We sell handling equipment from a catalogue to small assembly plants, where people still carry totes between stations.
They ask for a driverless cart with a roller conveyor on top that follows floor tape, collects a tote at one station and hands it over at the next.

1. We will sell 100 a year. We are a sheet-metal, welding and turning shop with no moulds or press dies. Our one tube die bends 25.4 mm tube to a 55 mm radius.
2. The cart carries one flat-bottomed tote of up to 50 kg, 450 mm across the cart, 500 mm along it and 150 to 300 mm high. It takes and gives the tote on either side.
3. Station rollers have their tops at 865 mm, adjustable by 10 mm either way. The first station roller's axis is 400 mm from the middle of the tape, and nothing of the station is nearer than 350 mm. Once docked, the cart hands over within 6 s.
4. It follows 30 mm magnetic tape at 30 m/min, with bends down to 800 mm radius. Floors are indoors and dry, with 2 % slopes and 5 mm dips.
5. One charge lasts an 8 h shift.
6. It is at most 1,300 mm long and weighs at most 150 kg empty.
7. At full speed it stops before it reaches a person ahead. Docking at 9 m/min, close to objects, it stops on touch. It backs only out of stations, at that same speed.
8. The tote stays aboard, and the cart notices if it slides out of place. Status lamps show above the tallest tote.
9. Without power, one person can free the cart and push it, with at most 100 N of hand force to free it. Pushing may reach 250 N.
10. It survives an 800 N foot on anything low at the front, a 100 N knock up to 1.1 m high, and 150 N on a stop button.
11. A fitter can replace the drive on site with hand tools, leaving the conveyor in place.

**Design reasoning**

**What the stations fix**

The stations set the top of the cart. Six rollers of 42.4 mm lie along the cart at 102 mm pitch, so totes leave sideways. Their axes are at 843 mm, which puts the tops at 864 mm. A 450 mm tote standing centred has four rollers under it. From the last roller, 255 mm off centre, to the station's first is 145 mm. Half a tote is 225 mm, so it reaches the station before its centre of mass leaves the cart.

The base is a 600 × 900 mm platform on four bought 130 mm casters, the rear pair fixed and the front pair swivelling. A welded frame clamps on top with four knobs. The cart then splits into trolley, drive, control unit and conveyor frame, each built on its own.

**One wheel that grips on a poor floor**

Two driven wheels steering by speed difference would need no steering motor. But their axle must lie on the line of the fixed casters, or those scrub in every bend. That line is where the battery hangs. I choose one steered wheel, 368 mm ahead of the fixed axle. An 800 mm bend asks about 27° of it, and it has ±90°.

With 127 kg of cart and 50 kg of tote, rolling resistance and slope at 2 % each take 177 × 9.81 × 0.04 = 69 N. Accelerating at 0.3 m/s² adds 53 N. That is 122 N, or 9.2 N m at a 150 mm wheel. A 150 W motor with a 30:1 gearbox and a 22:34 toothed belt gives 17 N m at 65 rpm, which is 30 m/min.

A fifth wheel fixed rigidly would hang free over a dip, so the fork sits on a swing channel hinged 250 mm behind it. Two springs press it down with 2 × 2.0 N/mm × 67 mm = 268 N. Their longer lever makes that 370 N at the wheel, and with the drive's weight I count on 520 N. A 5 mm dip costs about 38 N of it.

The hinge is 157 mm up, so driving forwards unloads the tyre. At a friction of 0.4 the grip is 0.4 × 520 / (1 + 0.4 × 157/250) = 166 N, still above 122 N. Braking forwards presses the tyre down, which is why the hinge is behind.

Turning on the spot needs about 0.6 × 520 N × 10 mm = 3 N m. The steering motor gives 8 N m through a 20:60 belt, at 60°/s. A side scrub of 312 N at the floor puts 312 × 222/42 = 1.65 kN on the lower steering bearing. A 6205 holds 7.8 kN at rest. The fork is welded from 10 mm plate, and both axle-bearing seats are bored afterwards in one set-up, because welding would pull them out of line.

To free the cart, a lever turns an eccentric with a ball bearing on it. This lifts the wheel 12 mm and goes 8° past dead centre, where the springs hold it. About 1,000 N on a 10 mm throw is 10 N m, or some 67 N for a hand 150 mm out.

**Stopping for people**

The motor's brake gives 0.3 × 30 × 34/22 = 13.9 N m, or 185 N at the floor. I take 185 kg laden, for margin, and 0.12 s of delay. The cart then needs 190 mm from full speed and 29 mm from 9 m/min. A bumper alone would need some 190 mm of travel, and mine has 67 mm. So a safety laser scanner guards 500 mm ahead of the cart, and the bumper guards only the docking creep, when the scanner's field is short. A second scanner hangs under the rear edge, beside the battery's way out. Its field is 600 mm wide, reaches 350 mm behind the deck and is always on, so the cart also waits while someone stands at the handle.

The bumper is a folded flap across the full width, hung on two screws, with a bow of 25.4 mm tube welded on. It trips after 4 mm, so it needs 33 mm. When the front casters still stand reversed after backing, 44 mm remain.

**Passing and holding the tote**

The third roller has its motor inside, and round belts link the others to it. A separate gearmotor under the rollers would need a bracket, one more belt and a guard. The tote needs about 50 × 9.81 × 0.05 × 0.021 = 0.5 N m, and the roller gives 2.5 N m at 12 m/min.

A 20 mm pin on each side holds the tote. A rising pin would need over 80 mm of stroke and a guide below that. Mine swings down on a small gearmotor, which takes 0.26 N m of the motor's 1 N m. A plate behind each pin backs it when a tote runs against it. The rollers first draw the tote 10 mm off the pin. Between the barrier posts and the front guide plate are 568 mm for the 500 mm tote, and a light beam between the posts trips if it slides back.

**Built from sheet, bar and one tube die**

At 100 a year nearly everything is laser cut, folded, sawn, turned and welded. The frames are S235, the covers DC01 sheet of 1.5 mm, and the deck galvanised sheet that needs no paint. Handle and bow share the tube die. With 250 N on the grip, each handle leg sees 125 N × 157 mm = 19.6 N m, about 48 MPa at its screw holes with the aluminium core ignored. Holes that join two weldments are drilled after welding, from shared jigs.

A 25.6 V, 40 Ah battery holds 1,024 Wh, and a shift at 96 W takes 768 Wh. It hangs under the rear caster bar to load the fixed casters. The fork's leads must survive 180° of steering, so they roll in a loop on a shelf and bend no tighter than 46 mm. Three plugged trunks of different sizes join control unit and cabinet, so none fits the wrong socket.

Assembly starts with the trolley. The drive is bolted up from below with four screws, and its steering head and lift go on above the deck. Then come control unit, frame, cabinet and conveyor, with the battery last. To replace the drive, the fitter takes off the battery and its tray, unplugs the control unit, undoes its two knobs, takes out unit, head and lift, and lowers the rest. The conveyor stays.

**Against the brief**

1. Volume and shop: met but for the deck's ribs. No moulds or press dies, and one tube radius. The 2 mm ribs need a bead roller, which the shop has yet to confirm, or folded stiffeners instead.
2. Tote: met for size, with 557 mm between the pins for 450 mm, and 568 mm lengthwise for 500 mm. A roller tube carrying 250 N sees 28 MPa, against some 210 MPa. A full tote hitting a pin (280 N) is to be tested, because pin, axle and backing plate share that load.
3. Stations: met, with rollers at 864 mm. The widest fixed point, a conduit clip, is 320 mm from the middle, and a front caster turned sideways reaches 325 mm, within the station's 350 mm. Hand-over takes up to 5 s at rated speeds (1 s to lower a pin, 3 s to roll, 1 s to raise it), with the drivers' ramps to be tested.
4. Tape, speed, slopes and shallow dips: met on paper, with 122 N of 166 N grip and 27° of 90° steering. Tracking is to be tested. Starting out of a 5 mm dip with sharp edges is missed: two casters with 304 N each ask 2 × 304 × 25/60 = 253 N. That needs larger casters or a harder-pressed wheel, unless the buyer confirms bevelled edges.
5. Shift: met with a new battery, with 75 % of the charge, if the 96 W estimate holds. The second scanner takes 6 W of that. Aged to 80 %, the battery holds 819 Wh, 7 % above the need, so the draw must be measured before release.
6. Length: met, 1,142 of 1,300 mm over handle and bow. Mass: 127 kg estimated, and up to 135 kg with the ballast of point 10, against 150 kg, to be weighed. Pulling away up a slope then takes 185 × (9.81 × 0.04 + 0.3) = 128 N, within the tyre's grip of 166 N.
7. Stopping: met by calculation on straight tape, 190 mm within a 500 mm field and 33 mm within 44 mm. Missed in the tightest bends at full speed: while stopping, the bow swings 190/800 × 868 = 206 mm sideways, and the 700 mm field is only 46 mm wider than the bumper on each side. Creep there would miss point 4, so the scanner needs a bend field that reaches beyond 304 + 206 = 510 mm from the middle on the inside. Its shape and safe switching have to be worked out, and so has how the cart passes a station near a bend, which may stand 350 mm from the middle. The straight field's edge also lies at 350 mm, so its width has to be reworked to leave room for tracking. Where a bend begins, the tail swings the rear field out further than that too. Without the second scanner nothing would sense a person behind. The handle stands 138 mm behind the deck, so the rear field reaches 350 − 138 = 212 mm past it, and from creep the cart needs 31 mm, as braking backwards leaves 166 N of grip. Backing stays at creep and still needs its own risk assessment.
8. Lamps: met. They start at 1,230 mm, and the tallest tote ends at 1,164 mm. The light beam notices a slide to the rear, and pins and guide plate close the other ways. Holding waits for the pin test.
9. Hand pushing: about 67 N at the lever, of 100 N, to be tested. Pushing steadily up a slope takes 185 × 9.81 × 0.04 = 73 N, of 250 N. Starting by hand out of the sharp-edged dip of point 4 is missed: with the wheel up, two casters with 454 N each ask 2 × 454 × 25/60 = 378 N, which only larger casters or bevelled edges can cure. With the wheel up the cart has no brake, so on a slope someone must hold it. Swinging the lever back parks it: the lowered wheel's spring brake holds at least 166 N, against 185 × 9.81 × 0.02 = 36 N from the slope. A label on the deck beside the lever must say so, and has yet to be added.
10. Rough use: a 100 N knock on the lamp pole at 1.1 m is to be tested. Between the holes under its foot, the flange of a 3 mm front beam would see about 236 MPa, right at its yield, if the sheet beyond the foot gave no help. Both end beams are therefore folded from 4 mm sheet, which brings that to 236 × (3/4)² = 133 MPa. Knocked along the cart, a barrier foot sees about 237 MPa at its first screw hole, against 355 MPa. Sideways knocks and the stop buttons are to be tested. The 800 N foot is only partly met: the bow folds to its stop, and from roughly 700 N the empty cart nods until the bow lies on the floor. A bow that couldn't fold would guard nobody, so the buyer still has to say whether folding counts as surviving. Against the nodding the rear needs ballast, sized once the cart is weighed; the braking sum leaves 135 − 127 = 8 kg for it. The flap's strength under a foot near one end is to be tested, and so is a foot on the front scanner, which stands 36 mm ahead of the deck.
11. Drive replacement: to be tested. Hand tools undo every joint and the conveyor stays, but the cart must stand over 144 mm up, so that the drive, 313 mm high with its tie rods, passes out under the caster bars. Loose blocks could let it drop on the fitter. A service kit therefore needs four welded stands, not drawn yet, over 313 mm high and each to be proof-loaded for 1,000 N, against 127 × 9.81 / 4 = 311 N. Each is held to a caster bar by two M6 screws: at the rear in the threads of the battery tray, which is off by then, and at the front in the same threads, which are free. The drive leaves to the rear and is 133 + 199 = 332 mm wide from motor to lead shelf, but those threads are only 2 × 157 = 314 mm apart. The rear stands therefore have flat posts outside their screws, with 340 mm between them.

The model that follows lacks the bend field of point 7, the label of point 9, the ballast of point 10 and the stands of point 11. All four hold up its release, as does the dip of point 4.

design.py (build123d, millimetres) builds the pieces and their assembly, and ends with product, the parts list, where each made piece names the folder of its shop programs. Its other words: bodies: what moves as one, the first standing still; joins: how the copies of a body hold; joints: a tree, each at 0 in the pose drawn; stops: copies that meet at the end of a range; couples: gears, screws, belts and cables; followers: pushed along until they touch; rolls: how it runs on the floor; springs: their two ends; cables: drawn only; order: each copy with the way it comes from, and how far; show: about six seconds of the product at work; along: threaded on before the wire is fixed; pushed: stays until it is moved on; carries: the load of its use; yearly: how many are made in a year; spec: the ratings, loads, sizes and flows of such a product; drives: what moves each axis; tools: tool points with their payload. Part 1 of 5:

FILE: design.py
"""Roller-top AGV cart. x runs across, y from the handle end to the tower end, z up from the floor."""
import math
from functools import cache

from build123d import *


# ---------------------------------------------------------------- stock and standards
THIN, MEDIUM, SHEET, PLATE, THICK = 1.5, 2, 3, 5, 10  # a fold's inner radius is one thickness, unless it is given
RELIEF = 2
CLEAR = {3: 3.4, 4: 4.5, 5: 5.5, 6: 6.6, 8: 9}  # ISO 273 medium
PITCH = {3: 0.5, 4: 0.7, 5: 0.8, 6: 1, 8: 1.25}
CLINCH_HOLE, STANDOFF_HOLE = {4: 5.4, 5: 6.4, 6: 8.7}, 4.2
KEY = {4: (2.5, 1.8), 5: (3, 2.3), 6: (3.5, 2.8)}  # DIN 6885: depth in the shaft and in the hub
KEY_PLAY = 0.04  # D10 in the hub
BUSH_D, BUSH_SEAT, BUSH_FLANGE, BUSH_GRIP, JOURNAL_PLAY = 16, 18, 1, 0.03, 0.03  # plain bushes in H7 seats
DOWEL, THICK_WASHER, STRETCH = 10, 2, 0.97  # a rubber sleeve is made 3 % under what it grips
BEARING = {6000: (10, 26, 8, 15.1), 6004: (20, 42, 12, 27), 6205: (25, 52, 15, 33.6), 6807: (35, 47, 7, 38.6)}  # bore, outside, width, inner ring
BUTTON_HOLE, MUSHROOM_HOLE = 16.2, 22.3  # IEC 60947-5-1
GLAND_HOLE, GROMMET_HOLE, BUSHING_HOLE = {12: 12.3, 16: 16.3, 20: 20.3, 25: 25.3}, 30, 14
LEAD_IN = 0.5
UP, DOWN, RIGHT, LEFT, FORE, AFT = (0, 0, 1), (0, 0, -1), (1, 0, 0), (-1, 0, 0), (0, 1, 0), (0, -1, 0)
SIDES = (-1, 1)

# ---------------------------------------------------------------- trolley
DECK_W, DECK_L = 600, 900
MID_Y = DECK_L / 2
CASTER_H, CASTER_D, CASTER_X, CASTER_TRAIL, CASTER_SWUNG = 169, 130, 228, 32, 42
REAR_CASTER_Y, FRONT_CASTER_Y = 137, 710  # the front wheels swivel between the steered traction motor and the bumper's stopping stroke
CASTER_HOLES = [(x, y) for x in (-26, 26) for y in (-35, 35)]  # plate 100 x 85
BAR_W, BAR_T, BAR_L = 100, 8, 580
EDGE, EDGE_T = 40, 3
EDGE_Z = CASTER_H + BAR_T
LEDGE_Z = EDGE_Z + EDGE_T
BLOCK_D, BLOCK_H = 25, 37  # the deck stands 1.5 above the edge angles, so that the welded upper frame clears them at any size
DECK_Z = LEDGE_Z + BLOCK_H + THIN
TRAY_INSET, SKIRT = EDGE_T + 1, 32
RIB_PITCH, RIB_END, RIB_FLAT, RIB_DEPTH = 75, 272, 3, 2
RIVET_Z, RIVET_HOLE = 199, 6.2
SIDE_RIVETS = [200 * k for k in range(-2, 3)]
END_RIVETS = [173 * (k - 1.5) for k in range(4)]
KNOB_X, KNOB_Y = 274, 38
JIG_HOLE, DECK_KNOB_HOLE, WELD_ROOM = 10.5, 14, 5  # M8 between weldments: both sides are drilled from one jig after welding
DECK_WINDOW = [(-88, 335), (15, 335), (15, 420), (80, 420), (80, 485), (142, 485), (142, 580), (80, 580), (80, 630), (-88, 630)]  # the steering head sinks into the bay
DECK_LEAD = (200, 790)  # way for the leads of battery and bumper switch
DECK_PEG, PEG_D, PEG_H = (-280, 165), 12, 18

# ---------------------------------------------------------------- bumper
FLAP_PIVOT_Y, FLAP_PIVOT_Z, FLAP_EAR_R, FLAP_PIN = 880, 198, 15, 8
FLAP_Y, FLAP_LOW, FLAP_BAR, FLAP_UPRIGHT, FLAP_EAR = 853, 20, 72, 48, 20
FLAP_X = DECK_W / 2 + 1 + SHEET
FLAP_LIP, FLAP_SWING = 23, 24  # at the end of the swing the flap's uprights meet the side ledges
FLAP_TOP = FLAP_PIVOT_Z - (FLAP_PIVOT_Z - EDGE_Z + (FLAP_PIVOT_Y - FLAP_Y + SHEET) * math.sin(math.radians(FLAP_SWING))) / math.cos(math.radians(FLAP_SWING))
BARREL_HOLE = 12.3  # M12 barrel sensors
# The laden cart, 185 kg, brakes with 185 N after 0.12 s: 190 from 30 m/min, 61 from 15 m/min and 29 from its docking creep of 9 m/min.
# At speed the scanner guards a field 700 wide and 500 ahead of the bow. Only at creep is the field short, and then the bumper guards:
# it trips after 4, gives way by 67 (by 44, up to their tyres, while the front casters stand reversed), and leads the deck by 105 and the tower by 42.
BOW_X, BOW_KNEE_Y, BOW_Y, BOW_Z, BOW_SWEEP, BOW_VENT = 281, 902, 992, 56, 60, 6  # the tube's centre line
BRACKET_HALF, BRACKET_LOW, BRACKET_EAR, BRACKET_TAB = 100, 70, 26, 22
BUMPER_Z, BUMPER_BUFFER_X, BUMPER_BUFFER = 83, 82, (15, 5)
BUMPER_FACE = FLAP_Y + BUMPER_BUFFER[1] + SHEET
BOW_SPRING_X, BOW_SPRING_L, HOOK_HOLE = 114, 79, 4
BOW_SPRING_D, BOW_SPRING_WIRE, BOW_SPRING_COILS, BOW_SPRING_FREE = 14, 1.4, 30, 65  # both give 13 N at the bow at rest and 47 N pushed in
SWITCH_X, SWITCH_L, SWITCH_GAP = 57, 60, 3
SCANNER, SCANNER_Z, SCANNER_LEAD_Z = (80, 75, 95), 75, 130  # it scans 144 above the floor
SCANNER_SCREWS = [(x, z) for x in (-25, 25) for z in (105, 155)]
REAR_SCANNER_X, REAR_SCANNER_Y, REAR_SCANNER_LOW = 224, 62, 95  # beside the battery's way out; its one field reaches 350 behind the deck, 212 past the handle

# ---------------------------------------------------------------- battery, slung behind the drive to load the fixed casters
BATTERY, BATTERY_Y, BATTERY_Z, BATTERY_PLAY = (350, 150, 110), 210, 29, 2
BATTERY_X, BATTERY_REAR, BATTERY_FRONT = BATTERY_PLAY / 2, BATTERY_Y - BATTERY[1] / 2, BATTERY_Y + BATTERY[1] / 2
SLING_X = (BATTERY[0] + BATTERY_PLAY) / 2
SLING_FLANGE, SLING_SCREW_X, SLING_SCREW_DY, SLING_LIP = 32, 157, 30, 20
BATTERY_SCREWS, BATTERY_SOCKET, BATTERY_PLUG = [(230, 55), (230, 115)], (120, 122), (32, 35, 16)
LEDGE_LEAD_X, LEDGE_LEAD_D, LEDGE_CLIP_Y = 283, 13, (350, 550)

# ---------------------------------------------------------------- upper frame and handle
FRAME_X, FRAME_Y, TOP_Z, BEAM_H = 296, 4, 772, 65
SILL_W, SILL_T = 60, 6
SILL_Z = DECK_Z + SILL_T
POST, POST_T, POST_L = 50, 4, 539  # ends below the bends of the end beams
END_BEAM_T = 4  # at 3, a knock on the lamp pole would bring the front flange to its yield
END_BEAM_Y = FRAME_Y + POST_T + END_BEAM_T
END_BEAM_TOP, SIDE_BEAM_TOP, END_BEAM_CORNER = 62, 114, 10
POST_ROOT = 7  # root radius of the angle, EN 10056-1
POST_SCREW = (-255, 311)
GUSSET, GUSSET_WINDOW, GUSSET_LAP = 120, 32, 18
TUBE_D, TUBE_WALL, HANDLE_R = 25.4, 1.5, 55
HANDLE_X, HANDLE_FOOT_Z, HANDLE_KNEE_Z, HANDLE_GRIP_Y, HANDLE_GRIP_Z = 272, 606, 700, -125, 802
HANDLE_Y = FRAME_Y - TUBE_D / 2
HANDLE_SCREW_Z = (620, 645)
CORE_D, CORE_L, CORE_RIM = 22.1, 52, 2
CONDUIT_D, CONDUIT_Y, CLIP_Z, CLIP_SCREW = 16, 879, (654, 742), 17  # CLIP_SCREW: from the conduit's middle
LOOP_D, LOOP_X, LOOP_Y = 20, 88, -35
LOOP_CLIP = (250, 380)

# ---------------------------------------------------------------- conveyor
ROLLER_D, ROLLER_WALL, ROLLER_PITCH, ROLLER_Z, MOTOR_ROLLER = 42.4, 1.5, 102, 843, 2
ROLLER_X = [ROLLER_PITCH * (k - 2.5) for k in range(6)]
IDLER_X = [x for k, x in enumerate(ROLLER_X) if k != MOTOR_ROLLER]
RAIL_Y, RAIL_H, RAIL_FLANGE, RAIL_L = 18, 88, 32, 562
RAIL_SCREW_X, RAIL_SCREW_Y = (-268, -228, -67, 67, 228, 268), -5
RAIL_HOLE_X, RAIL_HOLE_Z = (146, 240), 788
GUIDE_LOW, GUIDE_TOP = 825, 882
ROLLER_Y = RAIL_Y + SHEET
ROLLER_SPAN = DECK_L - 2 * ROLLER_Y
SPACER_L, HEAD_L, CAP_RIM, PLUG_L, ROLLER_SHAFT_D = 3, 21, 2, 14, 12
ROLLER_TUBE_L = ROLLER_SPAN - 2 * SPACER_L - HEAD_L - CAP_RIM
ROLLER_SEAT, ROLLER_GRIP, KNURL_CLEAR = 40, 0.09, 5
GROOVES, GROOVE_ROOT, GROOVE_W, ROUND_BELT = (6, 15), 32, 5.5, 5
MOTOR_ROLLER_HOLE, MOTOR_ROLLER_FLATS = 12.8, 10  # the hole lets the roller tilt up and out
LOAD_SENSOR_X = 2 * ROLLER_PITCH

# ---------------------------------------------------------------- load stops and light barrier
STOP_Y, STOP_Z, STOP_TOP, STOP_D, STOP_TAIL, STOP_SWING = 595, 797, 945, 20, 18, 90
BACKING_X = FRAME_X + SHEET
STOP_X = BACKING_X - 0.5 - STOP_D / 2
STOP_FACE_X, STOP_BLOCK, STOP_SCREW_DY, STOP_PCD = 239, (35, 60, 45), 21, 31
STOP_SCREW_X = STOP_FACE_X + STOP_BLOCK[0] / 2
STOP_BUSH_L, STOP_SPIGOT, STOP_TANG, STOP_SLOT = 30, 12, 5, (3, 14)  # from the motor's face
BARRIER_Y, BARRIER_W, BARRIER_DEPTH, BARRIER_LOW, BARRIER_TOP = 297, 28, 22, 790, 940
BARRIER_X = 279  # the post's inner edge
BARRIER_SCREW_Z, EYE_SCREW_Z, BARRIER_HOLE_X = (808, 836), (897, 922.4), 8.5
BARRIER_FOOT_H, BARRIER_FOOT_L, BARRIER_SETTING, BARRIER_FOOT_SCREWS = 78, 44, 5, (-33, -49)

# ---------------------------------------------------------------- button box and tower
BOX_X, BOX_L, BOX_DEPTH, BOX_Z, BOX_H = 22, 260, 62, 797, 108
BOX_Y = RAIL_Y - RAIL_FLANGE
BOX_STUDS = [(-60, 812), (ROLLER_PITCH, 812), (0, 847), (ROLLER_PITCH, 847)]
BOX_LID_SCREWS, BOX_TAB = (25, 83), 56
BOX_BUTTONS = {"black": [(-68, -31), (-76, -59), (-46, -59), (-16, -59), (62, -31)], "green": [(-38, -31), (-8, -31), (32, -59)], "red": [(22, -31)]}
BOX_MUSHROOM = (104, -48)
TOWER_X, TOWER_Y, TOWER_Z, TOWER_D, TOWER_SOCKET = -124, 933, 1126, 60, 25
TOWER_TIERS = {"base": 104, "green": 70, "red": 56, "cap": 12}
TOWER_SCREW_Z = (8, 18)
POLE_FOOT_L, POLE_FOOT_W, POLE_SCREW, TOWER_LEAD_Z = 120, 34, 45, 740

# ---------------------------------------------------------------- cabinet
CAB_X, CAB_Y, CAB_DEPTH, CAB_TOP = 243, 718, 175, 700
CAB_FRONT, CAB_FLOOR = CAB_Y + CAB_DEPTH, SILL_Z + THIN
CAB_LIP = 20  # on the roof, before the web of the front beam
CAB_SCREWS, CAB_FEET = [(-150, 868), (150, 868)], [(-225, 735), (225, 735)]
JAMB_Z, JAMB_L, JAMB, JAMB_T = 460, 440, 30, 4
VENT_D, VENTS = 10, [(18 * (k - 9.5), z) for k in range(20) for z in (322, 340, 652, 670)]  # air for the switchgear
JAMB_SCREW_Y, JAMB_SCREW_DZ, DOOR_SCREW_X, DOOR_SCREW_DZ = 872, (-148, 148), 226, (-190, 0, 190)
DIN_Z, DIN_L, DIN_STUD = 520, 420, 200  # rail TS 35 x 7.5
DIN_MODULES = {  # x, width, depth
    "Main fuse": (-183, 18, 65), "Logic fuse": (-164, 18, 65), "Conveyor fuse": (-145, 18, 65), "Inrush limiter": (-123, 23, 90), "Contactor": (-88, 45, 80),
    "Safety relay": (-7, 23, 100), "Travel relay": (17, 23, 100), "Roller driver": (59, 60, 45), "Terminal block": (115, 50, 42), "Charger fuse": (150, 18, 65),
}
SECOND_CONTACTOR = 46  # from the first
BOARD_L, BOARD_W, BOARD_T, BOARD_LIFT = 150, 100, 1.6, 12
BOARD_HOLES = [(x, y) for x in (-70, 0, 70) for y in (-45, 45)]
PLUG_ROW = 36
BOARD_PLUGS = {
    **{name: (x, PLUG_ROW) for name, x in (("sensor 1", -59), ("sensor 2", -45), ("sensor 3", -31), ("sensor 4", -17), ("sensor 5", -2), ("link", 14), ("tape", 30), ("angle", 44), ("bus", 58))},
    **{name: (x, -PLUG_ROW) for name, x in (("power", -55), ("motor 1", -31), ("motor 2", -11), ("tower", 8), ("driver", 27), ("keys", 54))},
}
CAB_BOARD_Z = 632
TRUNKS = {"stop": DIN_MODULES["Safety relay"][0], "signal": 40, "power": 90}
TRUNK_SHELL = {"stop": 16, "signal": 12, "power": 20}  # three sizes, so that no plug fits its neighbour's socket
TRUNK_Z, TRUNK_GLAND_Z, TRUNK_SOCKET, TRUNK_PLUG = 440, 340, (14, 12), (26, 26)  # the plug's reach to its elbow, and its drop
ROOF_GLANDS, ROOF_FITTING = [(-130, 775), (130, 775)], (170, 790)
SIDE_FITTING, LINK_GLAND = (790, 592), (800, 283)
LINK_Y, LINK_Z, LINK_SIZE, LINK_SCREW = 764, 377, (25, 52, 110), 40
MAIN_SWITCH, CHARGE_SOCKET = (790, 540), (790, 460)

# ---------------------------------------------------------------- middle unit
UNIT_X, UNIT_REAR, UNIT_FRONT, UNIT_Z, UNIT_TOP = 185, 320, 577, 308, 537
UNIT_FLOOR = UNIT_Z + SHEET
PANEL_KNEE_Y, PANEL_FRONT, PANEL_SLOPE, PANEL_R, UNIT_BROW_Z = 370, 540, 16, 40, 514
UNIT_LIP, UNIT_LIP_X = 20, 173
FLOOR_LIP, TOP_LIP, FLOOR_SCREW_Y, PANEL_SCREW_Y = (355, 545), (390, 530), (380, 530), (420, 515)
FRONT_SCREW_Y, FRONT_SCREW_Z = 532, (330, 501)
PANEL_BUTTONS = [(-105, 395 + 33 * k) for k in range(5)] + [(-148, 395), (-148, 461)]
SLOPE_BUTTON_X, SLOPE_MUSHROOM_X, SLOPE_RUN = (70, 105), 158, 29
PLUG_AT, PLUG_SCREW = (-55, 510), 18
EAR_X, EAR_W, UNIT_KNOB = 272, 56, (245, 430)
FOOT_W, FOOT_SOLE, FOOT_TOP, FOOT_SCREW_Y = 38, 72, 52, (436, 464)
UNIT_WHEEL_D, UNIT_WHEEL_W, UNIT_WHEEL_X, BRACKET_Y = 65, 22, 157, 329
UNIT_WHEEL_Z = DECK_Z + UNIT_WHEEL_D / 2
BRACKET_IN, BRACKET_OUT, BRACKET_SCREW_X, BRACKET_SCREW_Y = 92, 180, (110, 150), 348
UNIT_BOARD, DRIVER_AT, DRIVER_SCREW = (-112, 470), (85, 405), 54

# ---------------------------------------------------------------- drive, about the steering axis
STEER_Y, STEER_RANGE = 505, 90
TYRE_BAND, TYRE_PCD, END_PLATE_D = 116, 90, 27
WHEEL_D, WHEEL_W, HUB_D, HUB_L, BOSS_D = 150, 40, 110, 49.4, 26
AXLE_GRIP = HUB_L / 2 + BEARING[6004][2]  # 0.3 short of each retainer, for the welded fork
AXLE_Z = WHEEL_D / 2
CHEEK_X, CHEEK_R, CROWN_Z, CROWN_X, CROWN_Y = 37, 35, 153, 42, 40  # the cheeks' outer faces
RETAINER_PCD, TRACTION_PCD, TRACTION_PILOT, TRACTION_FLOAT = 55, 52, 36, 7.5  # the M5 screws float in their holes
TRACTION_TEETH, TRACTION_CENTRES, TRACTION_PULLEY_X = (22, 34), 127.1, 46  # belt HTD 480-8M-20
PULLEY_W, PULLEY_FLANGE, PITCH_LINE = {8: 25, 5: 20}, 1.5, {8: 0.686, 5: 0.571}
AXLE_END = TRACTION_PULLEY_X + PULLEY_W[8]
GUARD_REAR, GUARD_FRONT, GUARD_HALF = -165, 52, 49
GUARD_X, GUARD_POSTS = 82, [(-70, AXLE_Z - 15), (-70, AXLE_Z + 15)]
SENSOR_ARM_SCREWS, SENSOR_Y, SENSOR_Z, SENSOR_SCREW_Z = [(-14, 128), (14, 128)], 98, 25, 53
TAPE_SCREW_X, MARKER_SCREW_Y = (-18, 22), (58, 78)
FLANGE_Z, FLANGE_D, FLANGE_PCD, FLANGE_ANGLES = CROWN_Z + THICK, 54, 40, (45, 135, 215, 325)
SWING_Z, SWING_X, SWING_REAR, SWING_FRONT, SWING_LOW = 176, 78.5, -266, 118, 146  # SWING_Z: top of the web
HINGE_Y, HINGE_Z, HINGE_D, HINGE_BUSH = -250, 157, 10, 12
HINGE_PLAY, HINGE_ROOT = 0.04, 8  # grooves for DIN 6799 8
MOUNT_X, MOUNT_Z, MOUNT_TAB, MOUNT_SCREW_X = 83, 207, 43, 100
STEER_BLOCK_D, STEER_BLOCK_TOP, STEER_PILOT, STEER_PCD = 85, 230, 58, 72
LOW_BEARING_Z = SWING_Z - 3
STEER_PULLEY_Z, STEER_TEETH, STEER_CENTRES = 241, (20, 60), 81.3  # belt HTD 375-5M-15
MAGNET, SUNK_HEAD = (6, 3), 11.2
STEER_SHAFT_TOP, HEAD_Z, HEAD_FRONT, HEAD_HALF, TRAY_H = 265, 274, 132, 57, 40
HOLDER_D, HOLDER_H, HOLDER_SPIGOT = 12, 8, (6, 6)
STEER_MOTOR_D, STEER_MOTOR_L, STEER_MOTOR_PILOT, STEER_MOTOR_PCD, STEER_MOTOR_SHAFT = 52, 135, 28, 40, 12
PINION_HUB, PLATE_SCREW, TAKE_UP = (24, 7), 35, (-3, 1.5)  # a motor slides from slack to tight
PILLARS, PILLAR_D = [(45, -48), (45, 48), (122, 0)], 14
ARM_Z, ARM_R, ARM_W, ARM_SCREWS = STEER_PULLEY_Z + PULLEY_W[5], 50, 16, (-20, -31)
LIMITS, LIMIT_L, BUFFERS, ANGLE_SCREW = [(10, -46), (10, 46)], 30, [(22, -35), (22, 35)], 19
SPRING_X, SPRING_Y, SPRING_D, SPRING_WIRE, SPRING_COILS, SPRING_FREE, SPRING_L = 25, 95, 24, 2.5, 20, 157, 90  # 520 N on the wheel
BRIDGE_X, BRIDGE_W, BRIDGE_SCREW_X = 42, 36, 63
GUIDE_D, GUIDE_NECK, GUIDE_SHOULDER_Z, GUIDE_END_Z = 15, 10, 200, 157
DROOP, BUMP = -2.25, 3.9
CABLE_WAY, SENSOR_WAY, LIMIT_WAY = (-48, -155), (-40, 0), (10, 41)
SHELF_Z, SHELF_SCREWS = AXLE_Z + GUARD_HALF + 0.5, [(CHEEK_X - THICK / 2, y) for y in (-100, -152)]
SHELF_TOP, SHELF_RIM, SHELF_RIM_H, SHELF_FRONT = SHELF_Z + MEDIUM, [(55, -199), (141, -150), (199, -55), (199, 25)], 10, 62
TYRE_GUARD_R, TYRE_GUARD_H, TYRE_GUARD_TURN = 64.5, 25, 22  # inner radius
# The fork's leads roll in a loop between the guard and the shelf's rim; from lock to lock they bend no tighter than R 46, 7.7 diameters of the thickest.
BUNDLE_D, SHELF_CLIP, SWING_CLIP, CLIP_POST_L, ROLL_R = 12, (8, -186), (0, -77), 25, 47
ROLL_CORNERS = [(58, SHELF_CLIP[1]), (132, -142), (176, -74), (176, -8), (103, -8), (30, SWING_CLIP[1])]
SENSOR_CLIP, SENSOR_CLIP_D = (48, 91), 8

LIFT_Y, LIFT_Z, LEVER_X, LEVER_KNEE, LEVER_W, LEVER_DROP = 395, 286, -220, 60, 22, 14
LEVER_L, LEVER_STUB = 140, 14  # from the knee on
LEVER_SWING, GRIP_START, GRIP_WALL, EAR_Y = 112, 8, 2, 412
CAM_THROW, CAM_W, CAM_X, CAM_OVER = 10, 14, -8.5, 8
CAM_D, CAM_SHOULDER, CAM_RING_Z = BEARING[6807][0] + 0.01, 38, CAM_W - BEARING[6807][2]
LIFT_D, LIFT_BAR, LIFT_END_PLAY = 12, 20, 0.3
CROSS_PIN_X, CROSS_PIN_L, REST_PIN_L, REST_PIN_IN = -80, 36, 32, 17  # the lever's two stops
REST_PIN_Z = LIFT_Z - DOWEL / math.cos(math.radians(LEVER_SWING / 2))
CAM_TURN, STIFFENER = LEVER_SWING - CAM_OVER - 180, (150, 50)
STAND_X, STAND_W, STAND_DEPTH, STAND_H, STAND_SCREW = -40, 60, 40, 95, 15
ROD_Y, ROD_D, CROSSHEAD_Z = (348, 435), 12, 312.5


# ================================================================ drawing aids
def at(x, y, z, way=UP, turn=0):
    """A place: the piece's z axis points along way, and it is turned about that axis."""
    tilt = {UP: (0, 0, 0), DOWN: (180, 0, 0), RIGHT: (0, 90, 0), LEFT: (0, -90, 0), FORE: (-90, 0, 0), AFT: (90, 0, 0)}[way]
    return Location((x, y, z), tilt) * Rot(0, 0, turn)


def outward(side):
    return RIGHT if side > 0 else LEFT


def level(z):
    return Plane.XY.offset(z)


def side_plane(x):
    return Plane.YZ.offset(x)


def end_plane(y):
    return Plane.XZ.offset(-y)


def circle_of(pcd, angles, centre=(0, 0)):
    return [(centre[0] + pcd / 2 * math.cos(math.radians(a)), centre[1] + pcd / 2 * math.sin(math.radians(a))) for a in angles]


SQUARE, TRIPOD = (45, 135, 225, 315), (90, 210, 330)


def outline(points, radius=0):
    """A polygon with rounded corners."""
    twice_area = sum(a[0] * b[1] - a[1] * b[0] for a, b in zip(points, points[1:] + points[:1]))
    with BuildSketch() as s:
        Polygon(*(points if twice_area > 0 else points[::-1]), align=None)
        if radius:
            fillet(s.vertices(), radius)
    return s.sketch


def folded(points, t, radius=None):
    """The section of folded sheet: one face runs through the points, and the metal lies to its left."""
    pts = [Vector(*p) for p in points]
    runs = [(b - a).normalized() for a, b in zip(pts, pts[1:])]
    lefts = [Vector(-r.Y, r.X) for r in runs]
    mitres = [lefts[0], *((a + b) / (1 + a.dot(b)) for a, b in zip(lefts, lefts[1:])), lefts[-1]]
    other = [p + m * t for p, m in zip(pts, mitres)]
    with BuildSketch() as s:
        add(outline([(p.X, p.Y) for p in pts + other[::-1]]))
        for k in range(1, len(pts) - 1):
            inner, outer = (other[k], pts[k]) if runs[k - 1].cross(runs[k]).Z > 0 else (pts[k], other[k])
            fillet(s.vertices().sort_by_distance(inner)[0], radius or t)
            fillet(s.vertices().sort_by_distance(outer)[0], (radius or t) + t)
    return s.sketch


def along_x(sketch, x0, x1, mode=Mode.ADD):
    """Extrudes a sketch in y and z."""
    extrude(side_plane(x0) * sketch, x1 - x0, dir=RIGHT, mode=mode)


def along_y(sketch, y0, y1, mode=Mode.ADD):
    """Extrudes a sketch in x and z."""
    extrude(end_plane(y0) * sketch, y1 - y0, dir=FORE, mode=mode)


def along_z(sketch, z0, z1, mode=Mode.ADD):
    extrude(level(z0) * sketch, z1 - z0, dir=UP, mode=mode)


def slab(x0, x1, y0, y1, z0, z1, mode=Mode.ADD):
    with Locations(((x0 + x1) / 2, (y0 + y1) / 2, (z0 + z1) / 2)):
        Box(abs(x1 - x0), abs(y1 - y0), abs(z1 - z0), mode=mode)


def rounds(plane, points, d, start, end, mode=Mode.ADD):
    with Locations(plane.offset((start + end) / 2)), Locations(*points):
        Cylinder(d / 2, abs(end - start), mode=mode)


def holes(plane, points, d, reach=12):
    """Through holes in the wall that lies at the plane."""
    rounds(plane, points, d, -reach, reach, Mode.SUBTRACT)


def tapped(plane, points, d, depth, way=-1):
    """Blind threads with three pitches of drilled room beyond them; way -1 goes against the plane's normal."""
    rounds(plane, points, d, 0, way * depth, Mode.SUBTRACT)
    rounds(plane, points, round(d - PITCH[d] + 0.01, 1), 0, way * (depth + 3 * PITCH[d]), Mode.SUBTRACT)


def pad(x0, x1, y0, y1, radius=0):
    return outline([(x0, y0), (x1, y0), (x1, y1), (x0, y1)], radius)


def slot(a, b, width):
    with BuildSketch() as s:
        SlotCenterPoint(((a[0] + b[0]) / 2, (a[1] + b[1]) / 2), b, width)
    return s.sketch


def hexagon(flats):
    with BuildSketch() as s:
        RegularPolygon(flats / 2, 6, major_radius=False)
    return s.sketch


def wrapped(a, ra, b, rb):
    """Two circles and the tangents round them."""
    run = Vector(b[0] - a[0], b[1] - a[1])
    lean = math.degrees(math.acos((ra - rb) / run.length))
    p, q = (run.normalized().rotate(Axis.Z, way * lean) for way in (1, -1))
    u, ca, cb = run.normalized(), Vector(*a), Vector(*b)
    with BuildSketch() as s:
        with BuildLine():
            ThreePointArc(ca + p * ra, ca - u * ra, ca + q * ra)
            Line(ca + q * ra, cb + q * rb)
            ThreePointArc(cb + q * rb, cb + u * rb, cb + p * rb)
            Line(cb + p * rb, ca + p * ra)
        make_face()
    return s.sketch


def turn(points):
    """Revolves a half section of (radius, z) about z."""
    revolve(Plane.XZ * outline(points), Axis.Z)


def steps(start, *parts):
    """The half section of a stepped shaft from (diameter, end) pairs."""
    points = [(0, start)]
    for d, end in parts:
        points += [(d / 2, points[-1][1]), (d / 2, end)]
    return points + [(0, points[-1][1])]


def rims(part, *circles):
    """The round edges about z at each (diameter, z)."""
    return [e for e in part.edges().filter_by(GeomType.CIRCLE) for d, z in circles
            if abs(e.radius - d / 2) < 1e-4 and abs(e.arc_center.Z - z) < 1e-4]


def keyseat(d, width, z0, z1):
    along_x(slot((0, z0 + width / 2), (0, z1 - width / 2), width), d / 2 - KEY[width][0], d, Mode.SUBTRACT)


def keyway(d, width, z0, z1):
    slab(0, d / 2 + KEY[width][1], -(width + KEY_PLAY) / 2, (width + KEY_PLAY) / 2, z0, z1, Mode.SUBTRACT)


O = [(0, 0)]


# ================================================================ trolley
def edge_angle(length, rivets, pivot=None):
    """Angle 40 x 40 x 3, mitred; its ledge carries the corner blocks."""
    with BuildPart() as p:
        along_x(outline([(0, 0), (EDGE, 0), (EDGE, EDGE_T), (EDGE_T, EDGE_T), (EDGE_T, EDGE), (0, EDGE)]), -length / 2, length / 2)
        along_z(outline([(-length / 2, 0), (length / 2, 0), (length / 2 - EDGE, EDGE), (EDGE - length / 2, EDGE)]), 0, EDGE, Mode.INTERSECT)
        holes(end_plane(0), [(x, RIVET_Z - EDGE_Z) for x in rivets], RIVET_HOLE)
        if pivot:
            holes(end_plane(0), [(pivot, FLAP_PIVOT_Z - EDGE_Z)], RIVET_HOLE)
    return p.part


def make_end_edge():
    return edge_angle(DECK_W, END_RIVETS)


def make_left_edge():
    return edge_angle(DECK_L, SIDE_RIVETS, MID_Y - FLAP_PIVOT_Y)


def make_right_edge():
    with BuildPart() as p:
        add(edge_angle(DECK_L, SIDE_RIVETS, FLAP_PIVOT_Y - MID_Y))
        holes(Plane.XY, [(y - MID_Y, DECK_W / 2 - LEDGE_LEAD_X + CLIP_SCREW) for y in LEDGE_CLIP_Y], 4)  # clips of the battery's lead
    return p.part


MOUNT_SCREW_DY, MOUNT_TAB_END = 15, 13  # the front screws' heads stand outside the sweep of the lead shelf


def make_caster_bar():
    with BuildPart() as p:
        slab(-BAR_L / 2, BAR_L / 2, -BAR_W / 2, BAR_W / 2, 0, BAR_T)
        holes(Plane.XY, [(s * CASTER_X + x, y) for s in SIDES for x, y in CASTER_HOLES], 8)
        holes(Plane.XY, [(s * MOUNT_SCREW_X, MOUNT_SCREW_DY) for s in SIDES], 8)
        holes(Plane.XY, [(s * SLING_SCREW_X, e * SLING_SCREW_DY) for s in SIDES for e in SIDES], 6)
    return p.part


def make_corner_block():
    with BuildPart() as p:
        turn(steps(0, (BLOCK_D, BLOCK_H)))
        tapped(level(BLOCK_H), O, 8, 16)
    return p.part


def deck_ribs():
    """Each rib as (x0, x1, y) from the deck's middle; they stop short of the window."""
    ribs = []
    for k in range(1, round(DECK_L / RIB_PITCH)):
        y = k * RIB_PITCH
        gap = [a[0] for a, b in zip(DECK_WINDOW, DECK_WINDOW[1:] + DECK_WINDOW[:1]) if min(a[1], b[1]) < y < max(a[1], b[1])]
        spans = [(-RIB_END, min(gap) - 10), (max(gap) + 10, RIB_END)] if gap else [(-RIB_END, RIB_END)]
        ribs += [(a, b, y - MID_Y) for a, b in spans]
    return ribs


def rib(x0, x1, y, z):
    """A rib with walls at 45 degrees, hanging from the level z."""
    with BuildPart() as p:
        with BuildSketch(Plane((0, 0, z), z_dir=DOWN, x_dir=RIGHT)), Locations(((x0 + x1) / 2, -y)):
            RectangleRounded(x1 - x0 + 2 * RIB_DEPTH, RIB_FLAT + 2 * RIB_DEPTH, 1 + RIB_DEPTH)
        extrude(amount=RIB_DEPTH, taper=45)
    return p.part


@cache
def make_deck_tray(ribbed=True):
    x, y, corner = DECK_W / 2 - TRAY_INSET, MID_Y - TRAY_INSET, 2 * THIN + 0.5
    with BuildPart() as p:
        along_y(folded([(x, -SKIRT), (x, 0), (-x, 0), (-x, -SKIRT)], THIN), corner - y, FLAP_PIVOT_Y - 10 - MID_Y)  # ends short of the pivots' nuts
        along_x(folded([(y, -SKIRT), (y, 0), (-y, 0), (-y, -SKIRT)], THIN), corner - x, x - corner)
        if ribbed:
            add([rib(*r, -THIN) for r in deck_ribs()])
            add([rib(*r, 0) for r in deck_ribs()], mode=Mode.SUBTRACT)
        along_z(outline([(u, v - MID_Y) for u, v in DECK_WINDOW]), -5, 1, Mode.SUBTRACT)
        holes(Plane.XY, [(s * KNOB_X, e * (MID_Y - KNOB_Y)) for s in SIDES for e in SIDES], DECK_KNOB_HOLE)
        holes(Plane.XY, [(s * UNIT_KNOB[0], v - MID_Y) for s in SIDES for v in FOOT_SCREW_Y], CLEAR[6])
        holes(Plane.XY, [(u, v - MID_Y) for u, v in CAB_FEET + [DECK_PEG]], CLINCH_HOLE[6])
        holes(Plane.XY, [(DECK_LEAD[0], DECK_LEAD[1] - MID_Y)], GROMMET_HOLE)
        for s in SIDES:
            holes(side_plane(s * x), [(v, RIVET_Z - DECK_Z) for v in SIDE_RIVETS], RIVET_HOLE, 2)
            holes(end_plane(s * y), [(u, RIVET_Z - DECK_Z) for u in END_RIVETS], RIVET_HOLE, 2)
    return p.part


BOW_HOOKS = [(s * BOW_SPRING_X, BUMPER_Z) for s in SIDES]
BOW_PATH = [(BOW_X, 0), (BOW_X, BOW_KNEE_Y - FLAP_Y), (BOW_X - (BOW_Y - BOW_KNEE_Y) / math.tan(math.radians(BOW_SWEEP)), BOW_Y - FLAP_Y)]


def make_bumper_flap():
    """Swings back on its two ears when it or the bow meets something, and then leaves the switch."""
    top, bar, pivot = FLAP_TOP, FLAP_LOW + FLAP_BAR, (FLAP_PIVOT_Y - FLAP_Y, FLAP_PIVOT_Z)
    with BuildPart() as p:
        along_z(folded([(-FLAP_X, FLAP_EAR), (-FLAP_X, -SHEET), (FLAP_X, -SHEET), (FLAP_X, FLAP_EAR)], SHEET), FLAP_LOW + 2 * SHEET + RELIEF, top)
        along_x(folded([(-SHEET, FLAP_LOW + 12), (-SHEET, FLAP_LOW), (FLAP_LIP - SHEET, FLAP_LOW)], SHEET), 2 * SHEET + RELIEF - FLAP_X, FLAP_X - 2 * SHEET - RELIEF)  # stiffening lip
        along_y(pad(FLAP_UPRIGHT - FLAP_X, FLAP_X - FLAP_UPRIGHT, bar, top + 10, 5), -SHEET, 0, Mode.SUBTRACT)
        for s in SIDES:
            along_x(wrapped((FLAP_EAR - 7, top - 8), 7, pivot, FLAP_EAR_R), s * FLAP_X, s * (FLAP_X - SHEET))
            holes(side_plane(s * FLAP_X), [pivot], FLAP_PIN + 0.3)
        holes(end_plane(0), [(s * BOW_X, BOW_Z) for s in SIDES], BOW_VENT)  # vents of the welded bow
        holes(end_plane(0), BOW_HOOKS, HOOK_HOLE)
    return p.part


def make_bumper_stop():
    """Welded under the front ledge; it carries the flap's buffers, its switch and the scanner, and its two ears take the springs' hooks."""
    x, back, tab = BRACKET_HALF, BUMPER_BUFFER[1], BOW_SPRING_L + SHEET
    face, web = end_plane(back + SHEET), x - 2 * SHEET - RELIEF
    with BuildPart() as p:
        along_x(folded([(37, EDGE_Z), (back, EDGE_Z), (back, BRACKET_LOW)], SHEET), -web, web)
        along_z(folded([(-x - BRACKET_TAB, tab - SHEET), (-x, tab - SHEET), (-x, back), (x, back), (x, tab - SHEET), (x + BRACKET_TAB, tab - SHEET)], SHEET), BRACKET_LOW, BRACKET_LOW + BRACKET_EAR)
        holes(end_plane(tab), BOW_HOOKS, HOOK_HOLE, 4)
        holes(face, [(s * BUMPER_BUFFER_X, BUMPER_Z) for s in SIDES], 5, 4)
        holes(face, [(SWITCH_X, BUMPER_Z)], 12, 4)
        holes(face, SCANNER_SCREWS, CLEAR[5], 4)
        holes(face, [(0, SCANNER_LEAD_Z)], BUSHING_HOLE, 4)
    return p.part


def make_scanner_bracket():
    """Welded under the rear ledge; the second scanner hangs on its wall and looks back."""
    y = REAR_SCANNER_Y + SHEET
    with BuildPart() as p:
        along_x(folded([(y, REAR_SCANNER_LOW), (y, EDGE_Z), (EDGE_T + 2, EDGE_Z)], SHEET), -36, 36)
        holes(end_plane(y), SCANNER_SCREWS, CLEAR[5], 4)
        holes(end_plane(y), [(0, SCANNER_LEAD_Z)], BUSHING_HOLE, 4)
    return p.part


def make_bumper_bow():
    """A tube across the whole front, welded to the flap. A foot that treads on it swings it back to its stop."""
    with BuildPart() as p:
        with BuildLine() as path:
            FilletPolyline(*[(-x, y) for x, y in BOW_PATH], *BOW_PATH[::-1], radius=HANDLE_R)
        with BuildSketch(end_plane(0)), Locations((-BOW_X, 0)):
            Circle(TUBE_D / 2)
            Circle(TUBE_D / 2 - TUBE_WALL, mode=Mode.SUBTRACT)
        sweep(path=path.wire())
    return p.part


def make_bumper_spring():
    """A tension spring, drawn over its hooks."""
    return sleeve(BOW_SPRING_D, BOW_SPRING_D - 2 * BOW_SPRING_WIRE, BOW_SPRING_L)


SLING_SCREWS = [(s * SLING_SCREW_X, REAR_CASTER_Y + e * SLING_SCREW_DY) for s in SIDES for e in SIDES]


def make_battery_tray():
    """Hangs under the rear caster bar. The battery slides in from behind up to the lip, and two screws draw it to the right wall."""
    x, low, corner = SLING_X + SHEET, BATTERY_Z - SHEET, 2 * SHEET + RELIEF
    rear, front, floor_end = REAR_CASTER_Y - SLING_SCREW_DY - 12, REAR_CASTER_Y + SLING_SCREW_DY + 15, BATTERY_FRONT - SHEET - RELIEF
    with BuildPart() as p:
        along_y(folded([(SLING_FLANGE - x, CASTER_H), (-x, CASTER_H), (-x, low), (x, low), (x, CASTER_H), (x - SLING_FLANGE, CASTER_H)], SHEET), rear, floor_end)
        along_x(outline([(rear, CASTER_H), (rear, CASTER_H - 20), (BATTERY_REAR, low + 20), (BATTERY_REAR, low), (floor_end, low), (floor_end, low + 85), (front, CASTER_H - 20), (front, CASTER_H)]), -x, x, Mode.INTERSECT)
        along_x(folded([(BATTERY_Y, low), (BATTERY_FRONT + SHEET, low), (BATTERY_FRONT + SHEET, low + SLING_LIP)], SHEET), corner - x, x - corner)
        holes(level(CASTER_H), SLING_SCREWS, CLEAR[6])
        holes(level(low), SLING_SCREWS[1::2], 13)  # the driver reaches the front screws through these
        holes(side_plane(x), BATTERY_SCREWS, CLEAR[6])
    return p.part


# ================================================================ upper frame
def sill(screws=()):
    with BuildPart() as p:
        slab(-FRAME_X, FRAME_X, 0, SILL_W, 0, SILL_T)
        holes(Plane.XY, [(s * KNOB_X, KNOB_Y - FRAME_Y) for s in SIDES], JIG_HOLE)
        if screws:
            holes(Plane.XY, screws, 5)
    return p.part


def make_rear_sill():
    return sill()


def make_front_sill():
    return sill([(x, DECK_L - FRAME_Y - y) for x, y in CAB_SCREWS])


def post(leg=None, across=0, heights=(), d=0):
    """Angle 50 x 50 x 4, with holes in one leg."""
    with BuildPart() as p:
        along_z(outline([(0, 0), (POST, 0), (POST, POST_T), (POST_T, POST_T), (POST_T, POST), (0, POST)]), 0, POST_L)
        if leg:
            holes(leg, [(across, z - SILL_Z) for z in heights], d, 6)
    return p.part


def make_rear_left_post():
    return post(end_plane(0), FRAME_X - HANDLE_X, HANDLE_SCREW_Z, CLEAR[6])


def make_rear_right_post():
    return post(side_plane(0), FRAME_X - HANDLE_X, HANDLE_SCREW_Z, CLEAR[6])


def make_front_left_post():
    with BuildPart() as p:
        add(post(end_plane(0), DECK_L - FRAME_Y - CONDUIT_Y + CLIP_SCREW, CLIP_Z, 4))
        holes(side_plane(0), [(FRAME_X + POST_SCREW[0], POST_SCREW[1] - SILL_Z)], 6, 6)
    return p.part


def make_front_right_post():
    return post()


def end_beam():
    """Laps the inside of the posts, clear of their root radius; its top leg points outward and carries a rail."""
    x = FRAME_X - POST_T - 0.5
    with BuildPart() as p:
        along_x(folded([(0, -BEAM_H), (0, 0), (-END_BEAM_TOP, 0)], END_BEAM_T), -x, x)
        fillet(p.edges().filter_by(Axis.Z).group_by(Axis.Y)[0], END_BEAM_CORNER)
        for s in SIDES:
            slab(s * (x - POST_ROOT - 0.5), s * x, -2 * END_BEAM_T - RELIEF, 0, -BEAM_H, 0, Mode.SUBTRACT)
        holes(Plane.XY, [(x, RAIL_SCREW_Y - END_BEAM_Y) for x in RAIL_SCREW_X], CLEAR[6])
    return p.part


def make_rear_beam():
    with BuildPart() as p:
        add(end_beam())
        holes(Plane.XY, [(LOOP_X, LOOP_Y - END_BEAM_Y)], LOOP_D + 3)
    return p.part


def make_front_beam():
    x, y = -TOWER_X, DECK_L - END_BEAM_Y - TOWER_Y
    with BuildPart() as p:
        add(end_beam())
        holes(Plane.XY, [(x + s * POLE_SCREW, y) for s in SIDES], CLEAR[6])
        holes(Plane.XY, [(x, y)], BUSHING_HOLE)
        holes(end_plane(0), [(x, TOWER_LEAD_Z - TOP_Z)], BUSHING_HOLE)  # the tower's lead
    return p.part


def side_beam(side):
    """Laps the outside of the posts; its top leg points inward and carries stop, barrier and load sensor."""
    half = MID_Y - END_BEAM_Y - 0.5
    section = [(0, -BEAM_H), (0, 0), (-side * SIDE_BEAM_TOP, 0)]
    with BuildPart() as p:
        along_y(folded(section[::side], SHEET), -half, half)
        holes(Plane.XY, [(side * (STOP_SCREW_X - BACKING_X), STOP_Y - MID_Y + s * STOP_SCREW_DY) for s in SIDES], CLEAR[6])
        holes(Plane.XY, [(side * (BARRIER_X + BARRIER_HOLE_X - BACKING_X), BARRIER_Y - MID_Y - side * y) for y in BARRIER_FOOT_SCREWS], CLEAR[5])
        holes(Plane.XY, [(side * (LOAD_SENSOR_X - BACKING_X), 0)], BARREL_HOLE)
        if side < 0:
            holes(side_plane(0), [(CONDUIT_Y - CLIP_SCREW - MID_Y, CLIP_Z[1] - TOP_Z)], CLEAR[6])
        else:
            holes(Plane.XY, [(LOOP_CLIP[0] + CLIP_SCREW - BACKING_X, LOOP_CLIP[1] - MID_Y)], CLEAR[4])
    return p.part


def make_left_beam():
    return side_beam(-1)


def make_right_beam():
    return side_beam(1)


def make_gusset():
    """Butts on the post's leg and laps the side beam; the corner stays open."""
    with BuildPart() as p:
        along_x(outline([(0, -GUSSET), (GUSSET, 0), (GUSSET, GUSSET_LAP), (GUSSET_WINDOW, GUSSET_LAP), (GUSSET_WINDOW, 0), (0, -GUSSET_WINDOW)]), -SHEET / 2, SHEET / 2)
    return p.part


def make_backing_plate():
    """Keeps the stop pin's axle in its block, and takes the push of a load."""
    with BuildPart() as p:
        along_x(outline([(-60, -35), (16, -35), (16, 78), (-16, 78), (-16, 56), (-60, 56)], 2), -SHEET / 2, SHEET / 2)
    return p.part


HANDLE_PATH = [(0, 0), (0, HANDLE_KNEE_Z - HANDLE_FOOT_Z), (HANDLE_GRIP_Y - HANDLE_Y, HANDLE_GRIP_Z - HANDLE_FOOT_Z)]


def make_handle():
    with BuildPart() as p:
        with BuildLine() as path:
            FilletPolyline(*[(-HANDLE_X, y, z) for y, z in HANDLE_PATH], *[(HANDLE_X, y, z) for y, z in HANDLE_PATH[::-1]], radius=HANDLE_R)
        with BuildSketch(), Locations((-HANDLE_X, 0)):
            Circle(TUBE_D / 2)
            Circle(TUBE_D / 2 - TUBE_WALL, mode=Mode.SUBTRACT)
        sweep(path=path.wire())
        holes(end_plane(0), [(s * HANDLE_X, z - HANDLE_FOOT_Z) for s in SIDES for z in HANDLE_SCREW_Z], CLEAR[6], 15)
    return p.part


def make_handle_core():
    """Fills the tube where the screws clamp it, and closes its end."""
    with BuildPart() as p:
        turn(steps(-CORE_RIM, (TUBE_D, 0), (CORE_D, CORE_L)))
        chamfer(rims(p, (TUBE_D, -CORE_RIM), (CORE_D, CORE_L)), LEAD_IN)
        holes(side_plane(0), [(0, z - HANDLE_FOOT_Z) for z in HANDLE_SCREW_Z], CLEAR[6], 15)
    return p.part


# ================================================================ conveyor
def roller_holes(z0, flip=1, motor_hole=MOTOR_ROLLER_HOLE):
    holes(end_plane(0), [(flip * x, ROLLER_Z - z0) for x in IDLER_X], CLEAR[6])
    holes(end_plane(0), [(flip * ROLLER_X[MOTOR_ROLLER], ROLLER_Z - z0)], motor_hole)


def rail(flip, motor_hole):
    with BuildPart() as p:
        along_x(folded([(-RAIL_FLANGE, 0), (0, 0), (0, RAIL_H), (-RAIL_FLANGE, RAIL_H)], SHEET), -RAIL_L / 2, RAIL_L / 2)
        holes(Plane.XY, [(x, RAIL_SCREW_Y - RAIL_Y) for x in RAIL_SCREW_X], CLEAR[6])
        roller_holes(TOP_Z, flip, motor_hole)
    return p.part


def make_rear_rail():
    with BuildPart() as p:
        add(rail(1, CLEAR[6]))
        holes(end_plane(0), [(x, z - TOP_Z) for x, z in BOX_STUDS], 5)
        holes(end_plane(0), [(s * x, RAIL_HOLE_Z - TOP_Z) for s in SIDES for x in RAIL_HOLE_X], CLEAR[6])
    return p.part


def make_front_rail():
    return rail(-1, MOTOR_ROLLER_HOLE)


def make_guide_plate():
    """The flats of one hole take the torque of the motor roller's shaft."""
    x, flat = ROLLER_X[MOTOR_ROLLER], MOTOR_ROLLER_FLATS / 2 + 0.1
    with BuildPart() as p:
        along_y(pad(-RAIL_L / 2, RAIL_L / 2, 0, GUIDE_TOP - GUIDE_LOW, 2), 0, SHEET)
        roller_holes(GUIDE_LOW)
        for s in SIDES:
            slab(x + s * flat, x + s * MOTOR_ROLLER_HOLE, 0, SHEET, 0, GUIDE_TOP - GUIDE_LOW)
    return p.part


ROLLER_BORE = ROLLER_D - 2 * ROLLER_WALL


def make_roller_tube():
    with BuildPart() as p:
        turn(steps(0, (ROLLER_D, ROLLER_TUBE_L)))
        holes(Plane.XY, O, ROLLER_BORE, ROLLER_TUBE_L)
        for z in (0, ROLLER_TUBE_L):
            holes(level(z), O, ROLLER_SEAT, PLUG_L + 1)
    return p.part


def roller_end(rim):
    """Its knurled plug is pressed into the tube; the bearing sits flush with its outer face."""
    _, seat, width, _ = BEARING[6000]
    plug, seat = ROLLER_SEAT + ROLLER_GRIP, seat - 0.08
    with BuildPart() as p:
        turn(steps(0, (ROLLER_D, rim), (plug, rim + PLUG_L)))
        holes(Plane.XY, O, 20, 50)
        holes(Plane.XY, O, seat, width)
        chamfer(rims(p, (seat, 0), (plug, rim + PLUG_L)), LEAD_IN)
    return p.part

def belt_grooves(z0):
    for z in GROOVES:
        revolve(Plane.XZ * slot((GROOVE_ROOT / 2 + GROOVE_W / 2, z0 + z), (ROLLER_D, z0 + z), GROOVE_W), Axis.Z, mode=Mode.SUBTRACT)


def make_roller_head():
    with BuildPart() as p:
        add(roller_end(HEAD_L))
        belt_grooves(0)
    return p.part


def make_roller_cap():
    return roller_end(CAP_RIM)


def make_roller_shaft():
    bore, _, width, _ = BEARING[6000]
    shoulder = SPACER_L + width
    with BuildPart() as p:
        turn(steps(0.5, (bore, shoulder), (ROLLER_SHAFT_D, ROLLER_SPAN - shoulder), (bore, ROLLER_SPAN - 0.5)))
        chamfer(rims(p, (bore, 0.5), (bore, ROLLER_SPAN - 0.5)), LEAD_IN)
        tapped(level(0.5), O, 6, 12, 1)
        tapped(level(ROLLER_SPAN - 0.5), O, 6, 12)
    return p.part


def sleeve(outside, bore, length):
    with BuildPart() as p:
        turn(steps(0, (outside, length)))
        holes(Plane.XY, O, bore, length)
    return p.part


def make_roller_spacer():
    return sleeve(14, 10.2, SPACER_L)


# ================================================================ load stops and light barrier
# A tote rides between the barrier posts and the front guide plate, centred on the stop pins; the beam trips if it slides back.
# Before a pin is lowered the rollers back the tote 10 off it, so that the pin turns free.
def make_stop_pin():
    """Its origin lies on its axle, which a set screw grips from below."""
    with BuildPart() as p:
        turn(steps(-STOP_TAIL, (STOP_D, STOP_TOP - STOP_Z)))
        fillet(rims(p, (STOP_D, STOP_TOP - STOP_Z)), 5)
        chamfer(rims(p, (STOP_D, -STOP_TAIL)), 1)
        holes(side_plane(0), O, STOP_SPIGOT)
        rounds(Plane.XY, O, 6, -STOP_TAIL, 0, Mode.SUBTRACT)
    return p.part


def make_stop_block():
    """One bore takes the axle's bush and the motor's pilot."""
    axis, (long, wide, high) = (0, STOP_Z - TOP_Z), STOP_BLOCK
    with BuildPart() as p:
        slab(0, long, -wide / 2, wide / 2, 0, high)
        holes(side_plane(0), [axis], BUSH_SEAT, long)
        holes(side_plane(0), circle_of(STOP_PCD, SQUARE, axis), CLEAR[3], long)
        tapped(Plane.XY, [(long / 2, s * STOP_SCREW_DY) for s in SIDES], 6, 12, 1)
    return p.part


STOP_SHOULDER, STOP_SLOT_W = STOP_X - STOP_D / 2 - STOP_FACE_X, STOP_TANG + 0.2


def make_stop_axle():
    """The motor's tang floats in its slot, so that the gearbox carries torque only."""
    journal, spigot, end = BUSH_D - JOURNAL_PLAY, STOP_SPIGOT - 0.02, STOP_SHOULDER + STOP_D - 2
    with BuildPart() as p:
        turn(steps(STOP_SLOT[0], (journal, STOP_SHOULDER), (spigot, end)))
        chamfer(rims(p, (journal, STOP_SLOT[0]), (spigot, end)), LEAD_IN)
        slab(-BUSH_D, BUSH_D, -STOP_SLOT_W / 2, STOP_SLOT_W / 2, *STOP_SLOT, Mode.SUBTRACT)
    return p.part


def make_barrier_post():
    w = BARRIER_W / 2
    with BuildPart() as p:
        along_z(folded([(0, -w), (BARRIER_DEPTH, -w), (BARRIER_DEPTH, w), (0, w)], MEDIUM), 0, BARRIER_TOP - BARRIER_LOW)
        holes(end_plane(w), [(BARRIER_HOLE_X, z - BARRIER_LOW) for z in BARRIER_SCREW_Z], CLINCH_HOLE[5], 3)
        holes(end_plane(w), [(BARRIER_HOLE_X, z - BARRIER_LOW) for z in EYE_SCREW_Z], CLEAR[3], 3)
    return p.part


def make_barrier_foot():
    """The slot sets the height of the beam."""
    w = BARRIER_W / 2
    with BuildPart() as p:
        along_x(folded([(w, BARRIER_FOOT_H), (w, 0), (w + BARRIER_FOOT_L, 0)], PLATE, 1.5 * PLATE), 0, BARRIER_DEPTH)
        along_y(slot(*((BARRIER_HOLE_X, z - TOP_Z + s * BARRIER_SETTING) for z, s in zip(BARRIER_SCREW_Z, SIDES)), CLEAR[5]), w, w + PLATE, Mode.SUBTRACT)
        holes(Plane.XY, [(BARRIER_HOLE_X, -y) for y in BARRIER_FOOT_SCREWS], 5)
    return p.part


# ================================================================ button box and tower
def in_box(points):
    return [(x - BOX_X, y - BOX_Y) for x, y in points]


def make_button_box():
    """Back, top and bottom in one piece, with a wall at each end that props the top and takes the lid."""
    x, depth = BOX_L / 2 - THIN, BOX_DEPTH - THIN - 0.2
    with BuildPart() as p:
        along_x(folded([(-depth, 0), (0, 0), (0, BOX_H), (-depth, BOX_H)], THIN), -x, x)
        along_z(pad(0.2 - x, x - 0.2, -depth, 10, 2), 0, BOX_H, Mode.INTERSECT)
        for s in SIDES:
            slab(s * (x - 2 * THIN - RELIEF), s * x, -THIN, 0, 12 - RELIEF, BOX_H - 12 + RELIEF, Mode.SUBTRACT)
        along_z(folded([(x, -BOX_TAB), (x, 0), (-x, 0), (-x, -BOX_TAB)], THIN), 12, BOX_H - 12)
        for s in SIDES:
            slab(s * x, s * (x - THIN), -BOX_TAB, -2 * THIN - RELIEF, 12, BOX_H - THIN - 0.2)
            holes(side_plane(s * x), [(-12, z) for z in BOX_LID_SCREWS], CLINCH_HOLE[4], 2)
        holes(end_plane(0), [(u - BOX_X, z - BOX_Z) for u, z in BOX_STUDS], CLEAR[5], 2)
        holes(level(BOX_H), in_box(sum(BOX_BUTTONS.values(), [])), BUTTON_HOLE, 2)
        holes(level(BOX_H), in_box([BOX_MUSHROOM]), MUSHROOM_HOLE, 2)
        holes(Plane.XY, in_box([(LOOP_X, LOOP_Y)]), GLAND_HOLE[25], 2)
    return p.part


def make_box_lid():
    x, y = BOX_L / 2, -BOX_DEPTH
    with BuildPart() as p:
        along_z(folded([(-x, 0), (-x, y), (x, y), (x, 0)], THIN), 0, BOX_H)
        for s in SIDES:
            holes(side_plane(s * x), [(-12, z) for z in BOX_LID_SCREWS], CLEAR[4], 2)
    return p.part


def make_box_spacer():
    return sleeve(12, CLEAR[5], RAIL_FLANGE - SHEET)


POLE_L = TOWER_Z + TOWER_SOCKET - TOP_Z - PLATE


def make_tower_pole():
    """The tower's lower set screw bears on it, and the upper one enters its hole."""
    with BuildPart() as p:
        add(sleeve(TUBE_D, TUBE_D - 2 * TUBE_WALL, POLE_L))
        holes(end_plane(TUBE_D / 2), [(0, POLE_L - TOWER_SOCKET + TOWER_SCREW_Z[1])], CLEAR[5], 4)
    return p.part


def make_pole_foot():
    with BuildPart() as p:
        along_z(pad(-POLE_FOOT_L / 2, POLE_FOOT_L / 2, -POLE_FOOT_W / 2, POLE_FOOT_W / 2, 4), 0, PLATE)
        holes(Plane.XY, O, BUSHING_HOLE)
        holes(Plane.XY, [(s * POLE_SCREW, 0) for s in SIDES], CLEAR[6])
    return p.part
